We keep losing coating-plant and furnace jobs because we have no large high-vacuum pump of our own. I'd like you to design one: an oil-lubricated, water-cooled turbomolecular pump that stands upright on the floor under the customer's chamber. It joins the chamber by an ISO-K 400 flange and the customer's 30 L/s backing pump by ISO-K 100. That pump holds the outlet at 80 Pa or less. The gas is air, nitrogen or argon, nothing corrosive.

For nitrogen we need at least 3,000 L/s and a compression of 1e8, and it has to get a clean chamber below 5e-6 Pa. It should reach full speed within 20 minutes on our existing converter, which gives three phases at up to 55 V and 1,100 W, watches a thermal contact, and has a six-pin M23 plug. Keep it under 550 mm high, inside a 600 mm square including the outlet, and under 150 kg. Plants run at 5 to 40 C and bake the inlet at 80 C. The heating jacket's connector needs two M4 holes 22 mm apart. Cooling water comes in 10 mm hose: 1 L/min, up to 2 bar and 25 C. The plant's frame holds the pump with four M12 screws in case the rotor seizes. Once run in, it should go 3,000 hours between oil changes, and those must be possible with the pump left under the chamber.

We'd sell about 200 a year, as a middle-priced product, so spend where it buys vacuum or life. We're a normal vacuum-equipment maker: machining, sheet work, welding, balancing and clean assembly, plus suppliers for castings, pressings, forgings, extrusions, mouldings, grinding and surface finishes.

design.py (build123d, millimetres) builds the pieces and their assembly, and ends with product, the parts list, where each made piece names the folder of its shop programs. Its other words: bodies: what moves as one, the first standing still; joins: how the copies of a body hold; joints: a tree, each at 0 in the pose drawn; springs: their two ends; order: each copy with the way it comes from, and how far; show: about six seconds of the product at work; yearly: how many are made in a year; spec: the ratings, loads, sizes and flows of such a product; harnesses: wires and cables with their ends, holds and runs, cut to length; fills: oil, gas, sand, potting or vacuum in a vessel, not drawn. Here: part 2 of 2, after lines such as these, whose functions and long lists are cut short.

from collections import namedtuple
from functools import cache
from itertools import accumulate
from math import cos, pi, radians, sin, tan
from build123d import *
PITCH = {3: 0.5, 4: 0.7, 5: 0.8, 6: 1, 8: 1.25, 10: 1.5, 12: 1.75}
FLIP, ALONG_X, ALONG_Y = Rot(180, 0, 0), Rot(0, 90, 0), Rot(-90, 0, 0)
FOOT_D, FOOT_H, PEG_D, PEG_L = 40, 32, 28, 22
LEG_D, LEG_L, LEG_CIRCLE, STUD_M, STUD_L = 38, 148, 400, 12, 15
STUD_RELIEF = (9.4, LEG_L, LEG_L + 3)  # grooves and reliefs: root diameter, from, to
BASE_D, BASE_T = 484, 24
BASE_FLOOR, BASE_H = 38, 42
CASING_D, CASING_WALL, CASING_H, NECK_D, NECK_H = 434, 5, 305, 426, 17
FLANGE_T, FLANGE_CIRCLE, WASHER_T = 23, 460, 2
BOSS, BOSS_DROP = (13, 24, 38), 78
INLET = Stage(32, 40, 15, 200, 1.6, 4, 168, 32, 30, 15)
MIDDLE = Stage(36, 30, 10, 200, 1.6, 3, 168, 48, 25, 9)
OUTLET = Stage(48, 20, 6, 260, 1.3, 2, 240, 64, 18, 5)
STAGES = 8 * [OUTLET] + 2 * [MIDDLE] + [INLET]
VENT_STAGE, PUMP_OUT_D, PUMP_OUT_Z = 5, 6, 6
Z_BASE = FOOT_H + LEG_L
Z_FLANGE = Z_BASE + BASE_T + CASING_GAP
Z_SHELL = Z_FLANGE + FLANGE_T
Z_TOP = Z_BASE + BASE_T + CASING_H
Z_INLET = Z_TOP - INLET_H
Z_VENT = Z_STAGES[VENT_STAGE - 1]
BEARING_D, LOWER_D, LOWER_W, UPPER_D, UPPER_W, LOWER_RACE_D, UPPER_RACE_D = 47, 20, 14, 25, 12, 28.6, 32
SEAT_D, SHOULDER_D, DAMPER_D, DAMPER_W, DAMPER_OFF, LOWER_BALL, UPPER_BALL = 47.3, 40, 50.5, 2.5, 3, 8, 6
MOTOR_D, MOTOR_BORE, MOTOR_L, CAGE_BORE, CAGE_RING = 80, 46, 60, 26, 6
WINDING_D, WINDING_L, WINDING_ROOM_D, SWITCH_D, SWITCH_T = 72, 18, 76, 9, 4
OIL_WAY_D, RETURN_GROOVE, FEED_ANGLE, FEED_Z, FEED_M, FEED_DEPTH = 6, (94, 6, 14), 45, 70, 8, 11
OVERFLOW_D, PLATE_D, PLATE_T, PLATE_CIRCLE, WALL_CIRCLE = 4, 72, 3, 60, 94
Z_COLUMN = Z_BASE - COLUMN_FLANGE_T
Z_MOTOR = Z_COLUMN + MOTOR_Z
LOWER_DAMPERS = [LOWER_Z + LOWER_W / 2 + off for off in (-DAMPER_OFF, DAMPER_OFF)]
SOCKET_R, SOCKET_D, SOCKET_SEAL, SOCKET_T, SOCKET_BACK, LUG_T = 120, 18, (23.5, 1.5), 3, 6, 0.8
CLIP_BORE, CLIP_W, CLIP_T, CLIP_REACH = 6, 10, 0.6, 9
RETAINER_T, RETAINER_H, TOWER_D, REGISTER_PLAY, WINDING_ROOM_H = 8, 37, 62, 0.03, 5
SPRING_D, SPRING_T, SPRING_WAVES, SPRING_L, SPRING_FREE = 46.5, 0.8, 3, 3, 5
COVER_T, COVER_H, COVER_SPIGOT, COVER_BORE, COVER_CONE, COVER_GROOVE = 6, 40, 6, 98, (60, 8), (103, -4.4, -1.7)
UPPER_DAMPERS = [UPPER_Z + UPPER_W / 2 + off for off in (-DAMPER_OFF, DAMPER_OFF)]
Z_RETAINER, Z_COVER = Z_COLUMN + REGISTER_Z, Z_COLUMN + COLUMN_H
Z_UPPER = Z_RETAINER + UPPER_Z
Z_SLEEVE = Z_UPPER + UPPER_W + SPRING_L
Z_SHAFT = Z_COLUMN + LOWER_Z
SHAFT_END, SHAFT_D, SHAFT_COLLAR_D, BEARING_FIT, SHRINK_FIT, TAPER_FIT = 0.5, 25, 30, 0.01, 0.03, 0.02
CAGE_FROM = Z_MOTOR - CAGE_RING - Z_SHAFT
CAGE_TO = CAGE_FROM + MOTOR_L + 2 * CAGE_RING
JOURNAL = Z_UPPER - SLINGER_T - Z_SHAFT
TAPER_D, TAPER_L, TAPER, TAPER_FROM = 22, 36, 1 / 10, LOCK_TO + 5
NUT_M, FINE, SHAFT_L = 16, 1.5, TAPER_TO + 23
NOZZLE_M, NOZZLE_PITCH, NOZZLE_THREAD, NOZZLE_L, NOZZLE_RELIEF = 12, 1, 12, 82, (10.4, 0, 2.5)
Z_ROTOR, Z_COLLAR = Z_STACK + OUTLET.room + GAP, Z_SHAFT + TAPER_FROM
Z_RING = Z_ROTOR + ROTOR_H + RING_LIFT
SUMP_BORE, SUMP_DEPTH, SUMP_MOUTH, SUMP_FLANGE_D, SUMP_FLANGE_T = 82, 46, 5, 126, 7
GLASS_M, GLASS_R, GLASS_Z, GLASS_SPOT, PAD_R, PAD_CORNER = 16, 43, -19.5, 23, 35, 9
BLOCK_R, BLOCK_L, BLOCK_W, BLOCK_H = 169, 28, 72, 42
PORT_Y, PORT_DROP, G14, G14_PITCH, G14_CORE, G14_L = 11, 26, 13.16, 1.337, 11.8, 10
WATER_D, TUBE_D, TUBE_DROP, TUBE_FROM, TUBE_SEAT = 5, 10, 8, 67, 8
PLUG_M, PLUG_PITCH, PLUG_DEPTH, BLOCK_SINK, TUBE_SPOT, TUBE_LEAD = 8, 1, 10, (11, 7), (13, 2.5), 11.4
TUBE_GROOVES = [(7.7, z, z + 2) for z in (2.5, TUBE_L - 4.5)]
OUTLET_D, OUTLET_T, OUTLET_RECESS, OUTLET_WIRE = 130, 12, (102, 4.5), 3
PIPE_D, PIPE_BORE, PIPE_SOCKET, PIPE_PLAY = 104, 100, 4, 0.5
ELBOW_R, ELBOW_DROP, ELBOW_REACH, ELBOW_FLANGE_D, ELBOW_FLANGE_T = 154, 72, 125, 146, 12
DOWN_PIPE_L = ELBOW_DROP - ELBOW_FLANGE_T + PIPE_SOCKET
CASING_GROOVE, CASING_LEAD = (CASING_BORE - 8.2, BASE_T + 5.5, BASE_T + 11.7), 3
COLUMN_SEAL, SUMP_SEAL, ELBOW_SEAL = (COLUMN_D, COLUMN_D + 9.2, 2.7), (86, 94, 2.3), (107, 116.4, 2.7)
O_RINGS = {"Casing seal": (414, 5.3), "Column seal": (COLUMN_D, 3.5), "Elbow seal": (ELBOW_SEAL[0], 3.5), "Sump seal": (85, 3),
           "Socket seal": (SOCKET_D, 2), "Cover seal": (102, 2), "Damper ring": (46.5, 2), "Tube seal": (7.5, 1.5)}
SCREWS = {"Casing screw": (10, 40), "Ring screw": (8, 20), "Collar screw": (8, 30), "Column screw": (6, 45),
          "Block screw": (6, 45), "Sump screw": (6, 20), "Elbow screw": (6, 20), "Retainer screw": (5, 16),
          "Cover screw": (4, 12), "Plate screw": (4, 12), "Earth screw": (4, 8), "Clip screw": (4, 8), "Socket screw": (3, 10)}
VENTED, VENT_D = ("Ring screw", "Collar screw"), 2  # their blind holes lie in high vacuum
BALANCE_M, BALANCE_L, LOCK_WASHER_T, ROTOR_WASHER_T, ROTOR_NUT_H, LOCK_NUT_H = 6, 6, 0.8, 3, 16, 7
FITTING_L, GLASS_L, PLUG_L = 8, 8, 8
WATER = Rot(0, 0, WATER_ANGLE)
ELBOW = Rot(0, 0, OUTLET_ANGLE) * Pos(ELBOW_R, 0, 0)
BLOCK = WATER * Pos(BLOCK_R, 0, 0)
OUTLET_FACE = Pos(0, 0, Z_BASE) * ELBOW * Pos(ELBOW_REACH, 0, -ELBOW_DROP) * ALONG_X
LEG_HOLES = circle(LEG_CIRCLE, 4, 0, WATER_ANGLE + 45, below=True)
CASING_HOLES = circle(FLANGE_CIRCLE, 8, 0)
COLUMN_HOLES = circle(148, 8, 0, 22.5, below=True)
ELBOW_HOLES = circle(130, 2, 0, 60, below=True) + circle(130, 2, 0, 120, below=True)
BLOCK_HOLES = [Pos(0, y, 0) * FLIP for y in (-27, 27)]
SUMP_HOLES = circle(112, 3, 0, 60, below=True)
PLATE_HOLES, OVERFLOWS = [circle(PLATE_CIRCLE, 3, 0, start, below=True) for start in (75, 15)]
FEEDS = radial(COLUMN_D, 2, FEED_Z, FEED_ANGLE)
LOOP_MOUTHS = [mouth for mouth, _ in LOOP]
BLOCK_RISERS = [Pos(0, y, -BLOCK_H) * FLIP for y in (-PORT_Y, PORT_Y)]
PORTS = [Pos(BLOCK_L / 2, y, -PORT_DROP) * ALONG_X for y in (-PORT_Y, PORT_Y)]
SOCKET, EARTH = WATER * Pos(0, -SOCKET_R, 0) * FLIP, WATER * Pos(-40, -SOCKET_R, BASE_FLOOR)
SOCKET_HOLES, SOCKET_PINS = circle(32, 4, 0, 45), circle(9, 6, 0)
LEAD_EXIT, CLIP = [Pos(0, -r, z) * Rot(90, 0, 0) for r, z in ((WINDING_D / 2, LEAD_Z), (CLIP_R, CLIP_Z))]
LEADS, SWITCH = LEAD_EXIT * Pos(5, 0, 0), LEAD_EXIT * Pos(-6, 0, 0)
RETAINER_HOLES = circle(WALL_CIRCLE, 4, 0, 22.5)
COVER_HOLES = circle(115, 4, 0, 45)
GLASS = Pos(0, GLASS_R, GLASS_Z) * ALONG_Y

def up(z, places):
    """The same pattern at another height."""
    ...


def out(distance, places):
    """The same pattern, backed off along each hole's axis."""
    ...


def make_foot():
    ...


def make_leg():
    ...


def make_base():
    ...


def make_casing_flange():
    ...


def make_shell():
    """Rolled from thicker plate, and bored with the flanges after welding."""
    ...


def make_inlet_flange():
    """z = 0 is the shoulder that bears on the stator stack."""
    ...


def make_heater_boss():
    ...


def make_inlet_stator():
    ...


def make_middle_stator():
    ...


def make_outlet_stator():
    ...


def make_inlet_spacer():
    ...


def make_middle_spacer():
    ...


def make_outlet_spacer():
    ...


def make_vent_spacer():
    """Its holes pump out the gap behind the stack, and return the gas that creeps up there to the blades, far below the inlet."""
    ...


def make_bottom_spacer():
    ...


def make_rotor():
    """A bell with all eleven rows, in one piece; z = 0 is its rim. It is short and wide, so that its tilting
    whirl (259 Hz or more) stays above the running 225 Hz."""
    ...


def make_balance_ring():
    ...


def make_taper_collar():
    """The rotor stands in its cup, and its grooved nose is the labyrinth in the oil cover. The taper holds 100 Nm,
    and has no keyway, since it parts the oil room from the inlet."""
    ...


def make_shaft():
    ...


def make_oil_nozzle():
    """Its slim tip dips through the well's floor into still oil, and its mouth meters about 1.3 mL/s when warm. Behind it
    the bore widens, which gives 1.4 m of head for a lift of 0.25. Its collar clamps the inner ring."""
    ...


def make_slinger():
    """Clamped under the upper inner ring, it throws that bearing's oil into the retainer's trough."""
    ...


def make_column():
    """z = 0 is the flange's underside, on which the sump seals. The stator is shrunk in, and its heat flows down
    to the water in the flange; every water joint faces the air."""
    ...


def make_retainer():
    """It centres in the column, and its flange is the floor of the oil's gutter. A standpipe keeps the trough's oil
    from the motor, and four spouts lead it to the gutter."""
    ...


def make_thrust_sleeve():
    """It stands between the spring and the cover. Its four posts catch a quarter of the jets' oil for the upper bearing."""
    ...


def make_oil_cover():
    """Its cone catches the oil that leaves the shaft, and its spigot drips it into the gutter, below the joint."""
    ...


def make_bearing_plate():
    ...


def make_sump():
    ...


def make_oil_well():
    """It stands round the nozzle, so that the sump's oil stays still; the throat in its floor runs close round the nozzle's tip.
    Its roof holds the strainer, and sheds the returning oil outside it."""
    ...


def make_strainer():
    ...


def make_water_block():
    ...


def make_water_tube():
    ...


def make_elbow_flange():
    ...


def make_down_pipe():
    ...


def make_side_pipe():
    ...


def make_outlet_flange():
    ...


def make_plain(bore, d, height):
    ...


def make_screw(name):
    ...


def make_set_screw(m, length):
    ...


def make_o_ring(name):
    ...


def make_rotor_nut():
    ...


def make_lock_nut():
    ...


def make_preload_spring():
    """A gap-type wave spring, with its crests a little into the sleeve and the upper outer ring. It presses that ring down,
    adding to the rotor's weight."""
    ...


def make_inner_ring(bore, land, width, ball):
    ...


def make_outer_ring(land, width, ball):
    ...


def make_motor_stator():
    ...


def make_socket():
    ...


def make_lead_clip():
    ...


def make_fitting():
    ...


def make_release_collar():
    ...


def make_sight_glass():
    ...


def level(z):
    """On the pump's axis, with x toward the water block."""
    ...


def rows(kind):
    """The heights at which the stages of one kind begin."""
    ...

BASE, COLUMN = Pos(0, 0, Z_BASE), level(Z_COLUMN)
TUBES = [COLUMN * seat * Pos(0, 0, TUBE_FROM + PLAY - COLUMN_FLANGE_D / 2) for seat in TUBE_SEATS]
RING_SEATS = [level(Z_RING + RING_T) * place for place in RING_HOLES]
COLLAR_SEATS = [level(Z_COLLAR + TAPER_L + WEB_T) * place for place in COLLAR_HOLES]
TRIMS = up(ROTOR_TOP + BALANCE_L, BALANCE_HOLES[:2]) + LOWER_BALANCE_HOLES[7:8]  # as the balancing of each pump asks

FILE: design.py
if __name__ == "__main__":
    foot, leg, tube, lock_washer = make_foot(), make_leg(), make_water_tube(), make_plain(8.4, 13, LOCK_WASHER_T)
    inlet_stator, middle_stator, outlet_stator = make_inlet_stator(), make_middle_stator(), make_outlet_stator()
    inlet_spacer, middle_spacer, outlet_spacer = make_inlet_spacer(), make_middle_spacer(), make_outlet_spacer()
    assembly = Compound(children=[
        BASE * make_base(),  # Base-1
        *[Pos(0, 0, FOOT_H) * place * FLIP * leg for place in LEG_HOLES],  # Leg
        *[place * FLIP * foot for place in LEG_HOLES],  # Foot
        Pos(0, 0, Z_FLANGE) * make_casing_flange(),  # Casing flange-1
        Pos(0, 0, Z_SHELL) * Rot(0, 0, 90) * make_shell(),  # Shell-1
        Pos(0, 0, Z_INLET) * make_inlet_flange(),  # Inlet flange-1
        Pos(CASING_D / 2, 0, Z_TOP - BOSS_DROP) * make_heater_boss(),  # Heater boss-1
        *[place * make_plain(10.5, 20, WASHER_T) for place in up(Z_SHELL, CASING_HOLES)],  # Casing washer
        *[place * make_screw("Casing screw") for place in up(Z_SHELL + WASHER_T, CASING_HOLES)],  # Casing screw
        level(Z_BASE + sum(CASING_GROOVE[1:]) / 2) * make_o_ring("Casing seal"),  # Casing seal-1

        level(Z_BASE + BASE_H) * make_bottom_spacer(),  # Bottom spacer-1
        *[level(z) * outlet_spacer for z in rows(OUTLET) if z != Z_VENT],  # Outlet spacer
        level(Z_VENT) * make_vent_spacer(),  # Vent spacer-1
        *[level(z) * middle_spacer for z in rows(MIDDLE)],  # Middle spacer
        *[level(z) * inlet_spacer for z in rows(INLET)],  # Inlet spacer
        *[Pos(0, 0, z) * Rot(0, 0, side) * outlet_stator for z in rows(OUTLET) for side in (0, 180)],  # Outlet stator
        *[Pos(0, 0, z) * Rot(0, 0, side) * middle_stator for z in rows(MIDDLE) for side in (0, 180)],  # Middle stator
        *[Pos(0, 0, z) * Rot(0, 0, side) * inlet_stator for z in rows(INLET) for side in (0, 180)],  # Inlet stator

        level(Z_ROTOR) * make_rotor(),  # Rotor-1
        level(Z_RING) * make_balance_ring(),  # Balance ring-1
        *[place * lock_washer for place in RING_SEATS + COLLAR_SEATS],  # Lock washer
        *[place * make_screw("Ring screw") for place in out(LOCK_WASHER_T, RING_SEATS)],  # Ring screw
        *[level(Z_ROTOR) * place * make_set_screw(BALANCE_M, BALANCE_L) for place in TRIMS],  # Balance screw
        level(Z_COLLAR) * make_taper_collar(),  # Taper collar-1
        *[place * make_screw("Collar screw") for place in out(LOCK_WASHER_T, COLLAR_SEATS)],  # Collar screw
        level(Z_COLLAR + TAPER_L) * make_plain(17, 30, ROTOR_WASHER_T),  # Rotor washer-1
        level(Z_COLLAR + TAPER_L + ROTOR_WASHER_T) * make_rotor_nut(),  # Rotor nut-1

        level(Z_SHAFT) * make_shaft(),  # Shaft-1
        level(Z_SHAFT + CAGE_FROM) * make_plain(CAGE_BORE, MOTOR_BORE - 1, CAGE_TO - CAGE_FROM),  # Motor rotor-1
        level(Z_SHAFT) * make_oil_nozzle(),  # Oil nozzle-1
        level(Z_SHAFT) * make_inner_ring(LOWER_D, LOWER_RACE_D, LOWER_W, LOWER_BALL),  # Lower bearing inner-1
        level(Z_SHAFT) * make_outer_ring(LOWER_RACE_D, LOWER_W, LOWER_BALL),  # Lower bearing outer-1
        level(Z_SHAFT + JOURNAL) * make_slinger(),  # Slinger-1
        level(Z_UPPER) * make_inner_ring(UPPER_D, UPPER_RACE_D, UPPER_W, UPPER_BALL),  # Upper bearing inner-1
        level(Z_UPPER) * make_outer_ring(UPPER_RACE_D, UPPER_W, UPPER_BALL),  # Upper bearing outer-1
        level(Z_UPPER + UPPER_W) * make_lock_nut(),  # Lock nut-1
        *[level(Z_COLUMN + z) * make_o_ring("Damper ring") for z in LOWER_DAMPERS],  # Damper ring
        *[level(Z_RETAINER + z) * make_o_ring("Damper ring") for z in UPPER_DAMPERS],  # Damper ring
        level(Z_UPPER + UPPER_W) * make_preload_spring(),  # Preload spring-1
        level(Z_SLEEVE) * make_thrust_sleeve(),  # Thrust sleeve-1

        COLUMN * make_column(),  # Column-1
        level(Z_BASE + COLUMN_SEAL[2] / 2) * make_o_ring("Column seal"),  # Column seal-1
        *[COLUMN * place * make_screw("Column screw") for place in COLUMN_HOLES],  # Column screw
        *[COLUMN * place * make_set_screw(FEED_M, PLUG_L) for place in out(-1, FEEDS)],  # Oil plug
        level(Z_MOTOR) * make_motor_stator(),  # Motor stator-1
        COLUMN * SWITCH * FLIP * make_plain(0, SWITCH_D, SWITCH_T),  # Thermal switch-1
        COLUMN * CLIP * make_lead_clip(),  # Lead clip-1
        COLUMN * CLIP * Pos(0, 0, 2 * CLIP_T) * make_screw("Clip screw"),  # Clip screw-1
        BASE * EARTH * Pos(0, 0, LUG_T) * make_screw("Earth screw"),  # Earth screw-1
        BASE * SOCKET * make_socket(),  # Socket-1
        BASE * SOCKET * Pos(0, 0, -SOCKET_SEAL[1] / 2) * make_o_ring("Socket seal"),  # Socket seal-1
        *[BASE * SOCKET * place * make_screw("Socket screw") for place in up(SOCKET_T, SOCKET_HOLES)],  # Socket screw
        level(Z_RETAINER) * make_retainer(),  # Retainer-1
        *[level(Z_RETAINER + RETAINER_T) * place * make_screw("Retainer screw") for place in RETAINER_HOLES],  # Retainer screw
        level(Z_COVER) * make_oil_cover(),  # Oil cover-1
        level(Z_COVER + sum(COVER_GROOVE[1:]) / 2) * make_o_ring("Cover seal"),  # Cover seal-1
        *[level(Z_COVER + COVER_T) * place * make_screw("Cover screw") for place in COVER_HOLES],  # Cover screw
        level(Z_SHAFT - PLATE_T) * make_bearing_plate(),  # Bearing plate-1
        *[level(Z_SHAFT - PLATE_T) * place * make_screw("Plate screw") for place in PLATE_HOLES],  # Plate screw

        COLUMN * make_sump(),  # Sump-1
        level(Z_COLUMN - SUMP_SEAL[2] / 2) * make_o_ring("Sump seal"),  # Sump seal-1
        *[COLUMN * place * make_screw("Sump screw") for place in out(SUMP_FLANGE_T, SUMP_HOLES)],  # Sump screw
        level(Z_COLUMN - SUMP_DEPTH) * make_strainer(),  # Strainer-1
        level(Z_COLUMN - SUMP_DEPTH) * make_oil_well(),  # Oil well-1
        COLUMN * GLASS * make_sight_glass(),  # Sight glass-1

        BASE * BLOCK * make_water_block(),  # Water block-1
        *[BASE * BLOCK * place * make_screw("Block screw") for place in out(BLOCK_H - BLOCK_SINK[1], BLOCK_HOLES)],  # Block screw
        *[BASE * BLOCK * place * make_fitting() for place in PORTS],  # Water fitting
        *[BASE * BLOCK * place * make_release_collar() for place in PORTS],  # Release collar
        *[place * tube for place in TUBES],  # Water tube
        *[place * Pos(0, 0, (a + b) / 2) * make_o_ring("Tube seal") for place in TUBES for _, a, b in TUBE_GROOVES],  # Tube seal
        *[COLUMN * place * make_set_screw(PLUG_M, PLUG_L) for place in LOOP_MOUTHS],  # Water plug
        *[BASE * BLOCK * place * make_set_screw(PLUG_M, PLUG_L) for place in BLOCK_RISERS],  # Water plug

        BASE * ELBOW * make_elbow_flange(),  # Elbow flange-1
        BASE * ELBOW * Pos(0, 0, DOWN_PIPE_L - ELBOW_DROP) * Rot(0, 180, 0) * make_down_pipe(),  # Down pipe-1
        OUTLET_FACE * Pos(0, 0, PIPE_SOCKET - OUTLET_T) * FLIP * make_side_pipe(),  # Side pipe-1
        OUTLET_FACE * make_outlet_flange(),  # Outlet flange-1
        BASE * ELBOW * Pos(0, 0, ELBOW_SEAL[2] / 2) * make_o_ring("Elbow seal"),  # Elbow seal-1
        *[BASE * ELBOW * place * make_screw("Elbow screw") for place in out(ELBOW_FLANGE_T, ELBOW_HOLES)],  # Elbow screw
    ])


def copies(name, last, first=1):
    return [f"{name}-{k}" for k in range(first, last + 1)]


def put(names, way, travel):
    return {"put": [names] if isinstance(names, str) else names, "from": way, "travel": travel}


def group(name, first, *steps):
    return {"group": name, "steps": [{"put": [first]}, *steps]}


def made(material, finish, *names):
    return {name: {"folder": name.lower().replace(" ", "_"), "material": material, "finish": finish} for name in names}


def bought(finish, material, names):
    return {name: {"bought": size, "finish": finish, "material": material} for name, size in names.items()}


def thread(male, d, pitch, start, end):
    return {"male": male, "d": d, "pitch": pitch, "from": list(start), "to": list(end)}


def point(place, x=0, y=0, z=0):
    return list((place * Pos(x, y, z)).position)


def way(place, x=0, y=0, z=0):
    return list((place * Pos(x, y, z)).position - place.position)


ABOVE, BELOW, FRONT, SIDE = [0, 0, 1], [0, 0, -1], way(WATER, x=1), way(WATER, y=1)
OUTWARD = way(OUTLET_FACE, z=1)
ROWS = [(name, k + 1) for name, kind in (("Outlet", OUTLET), ("Middle", MIDDLE), ("Inlet", INLET)) for k in range(STAGES.count(kind))]
SPACERS = [*copies("Outlet spacer", VENT_STAGE - 1), "Vent spacer-1", *copies("Outlet spacer", STAGES.count(OUTLET) - 1, VENT_STAGE),
           *copies("Middle spacer", STAGES.count(MIDDLE)), "Inlet spacer-1"]
MOTOR = "frameless induction motor stator 80 x 60, three-phase, two-pole, 55 V 230 Hz 1100 W, class F"
FITTING = "push-in fitting G1/4 for 10 mm hose, with sealing ring"

PIECES = {
    **made("stainless steel 304", "polished stainless steel", "Base", "Leg", "Casing flange", "Shell", "Inlet flange",
           "Heater boss", "Water block"),
    **made("stainless steel 304", "stainless steel", "Oil nozzle", "Slinger", "Thrust sleeve", "Bearing plate", "Strainer",
           "Water tube", "Elbow flange", "Down pipe", "Side pipe", "Outlet flange"),
    **made("stainless steel 17-4PH", "stainless steel", "Balance ring", "Taper collar"),  # bought aged, H1150
    **made("aluminium 7075-T6", "aluminium", "Rotor"),  # from a forged billet
    **made("aluminium 5052-H32", "aluminium", "Inlet stator", "Middle stator", "Outlet stator"),
    **made("aluminium 6061-T6", "aluminium", "Inlet spacer", "Middle spacer", "Outlet spacer", "Vent spacer", "Bottom spacer",
           "Column", "Retainer", "Oil cover", "Oil well"),
    **made("aluminium 6061-T6", "dark grey anodised aluminium", "Sump"),
    **made("alloy steel 42CrMo4", "steel", "Shaft"),  # bought hardened and tempered, 30 HRC
    **made("rubber NBR", "black rubber", "Foot"),
    **bought("stainless steel", "stainless steel 304", {
        **{name: f"ISO4762 M{m}x{length}" + " vented" * (name in VENTED) for name, (m, length) in SCREWS.items()},
        "Casing washer": "ISO7089 M10", "Rotor washer": "ISO7089 M16", "Rotor nut": "all-metal self-locking nut M16x1.5",
        "Lock washer": "serrated safety washer 8.4x13x0.8", "Balance screw": f"ISO4026 M{BALANCE_M}x{BALANCE_L}",
        "Oil plug": f"ISO4026 M{FEED_M}x{PLUG_L}", "Lead clip": f"P-clip for {CLIP_BORE} mm cable, M4",
        "Water plug": f"taper plug DIN 906 M{PLUG_M}x{PLUG_PITCH}"}),
    **bought("black rubber", "rubber FKM", {name: f"ORING {bore}x{cord}" for name, (bore, cord) in O_RINGS.items()}),
    **bought("steel", "bearing steel 100Cr6", {
        f"{end} bearing {part}": f"hybrid ceramic ball bearing {size}, open, P4"
        for end, size in (("Lower", 6204), ("Upper", 6005)) for part in ("inner", "outer")}),
    **bought("steel", "steel C45", {"Lock nut": "bearing nut DIN 981 KM 5, M25x1.5"}),  # set in thread locker
    "Preload spring": {"bought": f"wave spring for a {BEARING_D} bearing, free height {SPRING_FREE}, 200 N at {SPRING_L}",
                       "finish": "steel", "material": "spring steel", "flexible": True},
    "Motor stator": {"bought": MOTOR, "finish": "copper", "grams": 1900},
    "Motor rotor": {"bought": "squirrel-cage rotor 45 x 72, bore 26", "finish": "steel", "grams": 570},
    "Thermal switch": {"bought": "bimetal thermal switch, opens at 120 C, with leads", "finish": "white plastic", "grams": 2},
    "Socket": {"bought": "hermetic six-pin M23 flange socket, 20 A", "finish": "stainless steel", "grams": 50},
    "Sight glass": {"bought": "oil sight glass M16x1.5, with FKM seal", "finish": "clear", "material": "glass", "grams": 12},
    "Water fitting": {"bought": FITTING, "finish": "nickel", "material": "brass", "grams": 24},
    "Release collar": {"bought": FITTING, "finish": "black plastic", "material": "acetal (POM)", "grams": 1},
}
PIECES["Base"]["threads"] = [thread(False, STUD_M, PITCH[STUD_M], point(hole), point(hole, z=-STUD_L)) for hole in LEG_HOLES]
for name, male, d, pitch, low, high in [
        ("Leg", True, STUD_M, PITCH[STUD_M], STUD_RELIEF[2], LEG_L + STUD_L),
        ("Shaft", False, NOZZLE_M, NOZZLE_PITCH, SHAFT_END, NOZZLE_THREAD + 2),
        ("Oil nozzle", True, NOZZLE_M, NOZZLE_PITCH, NOZZLE_RELIEF[2], NOZZLE_THREAD),
        ("Lock nut", False, UPPER_D, FINE, 0, LOCK_NUT_H), ("Rotor nut", False, NUT_M, FINE, 0, ROTOR_NUT_H),
        ("Water plug", True, PLUG_M, PLUG_PITCH, 0, -PLUG_L),
        ("Sight glass", True, GLASS_M, FINE, 0, -GLASS_L), ("Water fitting", True, G14, G14_PITCH, 0, -FITTING_L)]:
    PIECES[name]["threads"] = [thread(male, d, pitch, (0, 0, low), (0, 0, high))]

# The leads are soldered to the socket's cups below the base, and then drawn back and clipped. The converter, a separate
# unit, cuts the phases when pins 4 and 5 open. The column's anodising is masked where it meets the stator and the base.
CUPS = [point(BASE * SOCKET * pin) for pin in up(-SOCKET_BACK, SOCKET_PINS)]
LEAD_OUT = way(COLUMN * LEAD_EXIT, z=1)
LEAD_LOOP = point(BASE * SOCKET, CLIP_REACH + 12, -25, -BASE_FLOOR - 12)
HARNESS = {
    "name": "Motor", "after": "@column",
    "ends": {"socket": {"on": "Socket-1", "by": "solder", "at": point(BASE * SOCKET, z=-SOCKET_BACK), "out": ABOVE,
                        "pins": dict(zip("123456", CUPS))},
             "motor": {"on": "Motor stator-1", "by": "lead", "at": point(COLUMN * LEADS), "out": LEAD_OUT, "row": FRONT, "pitch": 3},
             "switch": {"on": "Thermal switch-1", "by": "lead", "at": point(COLUMN * SWITCH), "out": LEAD_OUT, "row": FRONT, "pitch": 2},
             "earth": {"on": "Earth screw-1", "by": "ring M4", "at": point(BASE * EARTH), "out": FRONT, "row": ABOVE,
                       "after": "Earth screw-1"}},
    "holds": {"clip": {"by": "Lead clip-1", "at": point(COLUMN * CLIP, CLIP_REACH, 0, CLIP_BORE / 2 + CLIP_T), "along": BELOW,
                       "after": "Clip screw-1"},
              "upper fork": {"at": point(COLUMN * CLIP, CLIP_REACH - 2, 22, 7), "along": BELOW},
              "lower fork": {"at": point(BASE * SOCKET, z=8 - BASE_FLOOR), "along": BELOW}},
    "runs": [["motor", 54, "upper fork"], ["switch", 55, "upper fork"],
             ["upper fork", 24, "clip", 125, LEAD_LOOP, "lower fork", 24, "socket"], ["earth", 70, "lower fork"]],
    "wires": [["U", "socket.1", "motor.1", "2.5 mm2 PTFE brown", 14], ["V", "socket.2", "motor.2", "2.5 mm2 PTFE black", 14],
              ["W", "socket.3", "motor.3", "2.5 mm2 PTFE grey", 14], ["T1", "socket.4", "switch.1", "AWG22 PTFE white", 0.02],
              ["T2", "socket.5", "switch.2", "AWG22 PTFE white", 0.02], ["PE", "socket.6", "earth.1", "2.5 mm2 PTFE green-yellow"]]}

product = {
    "name": "Oil-lubricated, water-cooled turbomolecular pump DN400",
    "yearly": 200,
    "pieces": PIECES,
    "bodies": {"frame": ["Base-1"],
               "rotor": ["Shaft-1", "Motor rotor-1", "Oil nozzle-1", "Lower bearing inner-1", "Slinger-1", "Upper bearing inner-1",
                         "Lock nut-1", "Taper collar-1", "Rotor washer-1", "Rotor nut-1", "Rotor-1", "Balance ring-1",
                         *copies("Collar screw", 6), *copies("Ring screw", 8), *copies("Lock washer", 14), *copies("Balance screw", 3)]},
    "joins": [
        # TIG welds
        ["Shell-1", "Casing flange-1", "weld"], ["Inlet flange-1", "Shell-1", "weld"], ["Heater boss-1", "Shell-1", "weld"],
        ["Side pipe-1", "Down pipe-1", "weld"], ["Elbow flange-1", "Down pipe-1", "weld"], ["Outlet flange-1", "Side pipe-1", "weld"],
        ["Balance ring-1", "Rotor-1", "press"], ["Taper collar-1", "Rotor-1", "press"],
        *[[copy, "Shaft-1", "press"] for copy in ("Motor rotor-1", "Lower bearing inner-1", "Upper bearing inner-1", "Taper collar-1")],
        ["Motor stator-1", "Column-1", "press"], ["Oil well-1", "Sump-1", "press"],
        *[[foot, leg, "press"] for foot, leg in zip(copies("Foot", 4), copies("Leg", 4))],
        ["Thermal switch-1", "Motor stator-1", "glue"]],
    "joints": [{"name": "run", "type": "hinge", "on": "frame", "moves": "rotor", "at": [0, 0, Z_UPPER], "axis": BELOW}],
    "springs": [{"copy": "Preload spring-1", "from": ["frame", [0, 0, Z_SLEEVE - SPRING_L]], "to": ["frame", [0, 0, Z_SLEEVE]]}],
    "fills": [{"in": "Sump-1", "of": "mineral oil", "litres": 0.15}],
    "harnesses": [HARNESS],
    # O-rings are stretched or folded into their grooves, the rotor is trimmed in both planes on its own bearings before
    # the stators go in, and the sump is filled before it goes on; the order shows straight moves only
    "order": [
        group("casing", "Casing flange-1", put("Shell-1", ABOVE, 30), put("Inlet flange-1", ABOVE, 30),
              put("Heater boss-1", [1, 0, 0], 40)),
        group("elbow", "Down pipe-1", put("Side pipe-1", OUTWARD, 120), put("Elbow flange-1", ABOVE, 20),
              put("Outlet flange-1", OUTWARD, 20)),
        group("motor", "Motor stator-1", put("Thermal switch-1", LEAD_OUT, 20)),
        group("column", "Column-1", *[put(f"Water plug-{k + 1}", way(WATER * mouth, z=1), 30) for k, mouth in enumerate(LOOP_MOUTHS)],
              *[put(f"Oil plug-{k + 1}", way(WATER * mouth, z=1), 20) for k, mouth in enumerate(FEEDS)],
              put(copies("Damper ring", 2), BELOW, 70), put("@motor", ABOVE, 130)),
        group("shaft", "Shaft-1", put("Motor rotor-1", BELOW, 140)),
        group("retainer", "Retainer-1", put(copies("Damper ring", 4, 3), ABOVE, 30)),
        group("cover", "Oil cover-1", put("Cover seal-1", BELOW, 20)),
        group("water", "Water block-1", put(copies("Water plug", 7, 6), BELOW, 20),
              *[put([f"Water fitting-{k}", f"Release collar-{k}"], FRONT, 20) for k in (1, 2)]),
        *[group(f"tube {k}", f"Water tube-{k}", put(f"Tube seal-{2 * k - 1}", OUTWARD, 10), put(f"Tube seal-{2 * k}", FRONT, 10))
          for k in (1, 2)],
        group("rotor", "Rotor-1", put("Balance ring-1", ABOVE, 20), put(copies("Lock washer", 8), ABOVE, 20),
              put(copies("Ring screw", 8), ABOVE, 30), put("Taper collar-1", BELOW, 130),
              put(copies("Lock washer", 14, 9), ABOVE, 70), put(copies("Collar screw", 6), ABOVE, 100)),
        group("sump", "Sump-1", put("Sight glass-1", SIDE, 30), put("Strainer-1", ABOVE, 60), put("Oil well-1", ABOVE, 70),
              put("Sump seal-1", ABOVE, 10)),
        {"put": ["Base-1"]},
        put(copies("Leg", 4), BELOW, 30), put(copies("Foot", 4), BELOW, 30),
        put("Column seal-1", BELOW, 20), put("@column", BELOW, 170), put(copies("Column screw", 8), BELOW, 60),
        put("@tube 1", FRONT, 190), put("@tube 2", FRONT, 190), put("@water", FRONT, 100), put(copies("Block screw", 2), BELOW, 60),
        put("Socket seal-1", BELOW, 20), put("Socket-1", BELOW, 20), put(copies("Socket screw", 4), BELOW, 40),
        put("Earth screw-1", ABOVE, 20), put("Lead clip-1", LEAD_OUT, 20), put("Clip screw-1", LEAD_OUT, 20),
        put("@shaft", ABOVE, 160), put(["Lower bearing inner-1", "Lower bearing outer-1"], BELOW, 80),
        put("Bearing plate-1", BELOW, 70), put(copies("Plate screw", 3), BELOW, 70), put("Oil nozzle-1", BELOW, 70),
        put("@retainer", ABOVE, 120), put(copies("Retainer screw", 4), ABOVE, 50), put("Slinger-1", ABOVE, 110),
        put(["Upper bearing inner-1", "Upper bearing outer-1"], ABOVE, 110), put("Lock nut-1", ABOVE, 100),
        put("Preload spring-1", ABOVE, 100), put("Thrust sleeve-1", ABOVE, 100),
        put("@cover", ABOVE, 100), put(copies("Cover screw", 4), ABOVE, 40),
        put("@rotor", ABOVE, 150), put("Rotor washer-1", ABOVE, 90), put("Rotor nut-1", ABOVE, 90),
        put(copies("Balance screw", 2), ABOVE, 20), put("Balance screw-3", BELOW, 20),
        put("Casing seal-1", ABOVE, 280),
        put("Bottom spacer-1", ABOVE, 280),
        *[step for (name, k), spacer in zip(ROWS, SPACERS)
          for step in (put(f"{name} stator-{2 * k - 1}", [0, 1, 0], 250), put(f"{name} stator-{2 * k}", [0, -1, 0], 250),
                       put(spacer, ABOVE, 260))],
        put("@casing", ABOVE, 280),
        *[{"put": [f"Casing washer-{k + 1}"], "path": [[0, 0, 10], way(hole, x=40)]} for k, hole in enumerate(CASING_HOLES)],
        *[{"put": [f"Casing screw-{k + 1}"], "path": [[0, 0, 50], way(hole, x=40)]} for k, hole in enumerate(CASING_HOLES)],
        put("Elbow seal-1", BELOW, 20), put("@elbow", BELOW, 190),
        *[{"put": [f"Elbow screw-{k + 1}"], "path": [[0, 0, -25], way(ELBOW * hole, x=20), [0, 0, -120]]}
          for k, hole in enumerate(ELBOW_HOLES)],
        put("@sump", BELOW, 60), put(copies("Sump screw", 3), BELOW, 70)],
    "show": [{"move": {"run": 90}, "seconds": 2}, {"move": {"run": 450}, "seconds": 4, "steady": True}],
    "spec": {
        "mates": [["Inlet flange-1", "ISO-K400 flange", [0, 0, Z_TOP], ABOVE],
                  ["Outlet flange-1", "ISO-K100 flange", point(OUTLET_FACE), OUTWARD]],
        "vacuum": ["Inlet flange-1", "Shell-1", "Casing flange-1", "Base-1", "Column-1", "Sump-1", "Elbow flange-1",
                   "Down pipe-1", "Side pipe-1", "Outlet flange-1"],
        "wetted": ["Water block-1", *copies("Water tube", 2), "Column-1"],
        "mbar": 2e-8, "bake_c": 80, "bar": 2, "range_c": [5, 40], "rpm": 13500, "volts": 55, "watts": 1100,
        "grams": 130000, "size": [BASE_D, None, Z_TOP],
        "loads": [{"in": "Shell-1", "bar": -1}, {"joint": "run", "newton_metres": 0.8}],
        "flows": [{"of": "water", "bar": 2, "bore": WATER_D,
                   "in": point(BASE * BLOCK * PORTS[0], z=8), "out": point(BASE * BLOCK * PORTS[1], z=8)},
                  {"of": "nitrogen", "bar": 0.001, "in": [0, 0, Z_TOP - 5], "out": point(OUTLET_FACE, z=-5)}]},
}
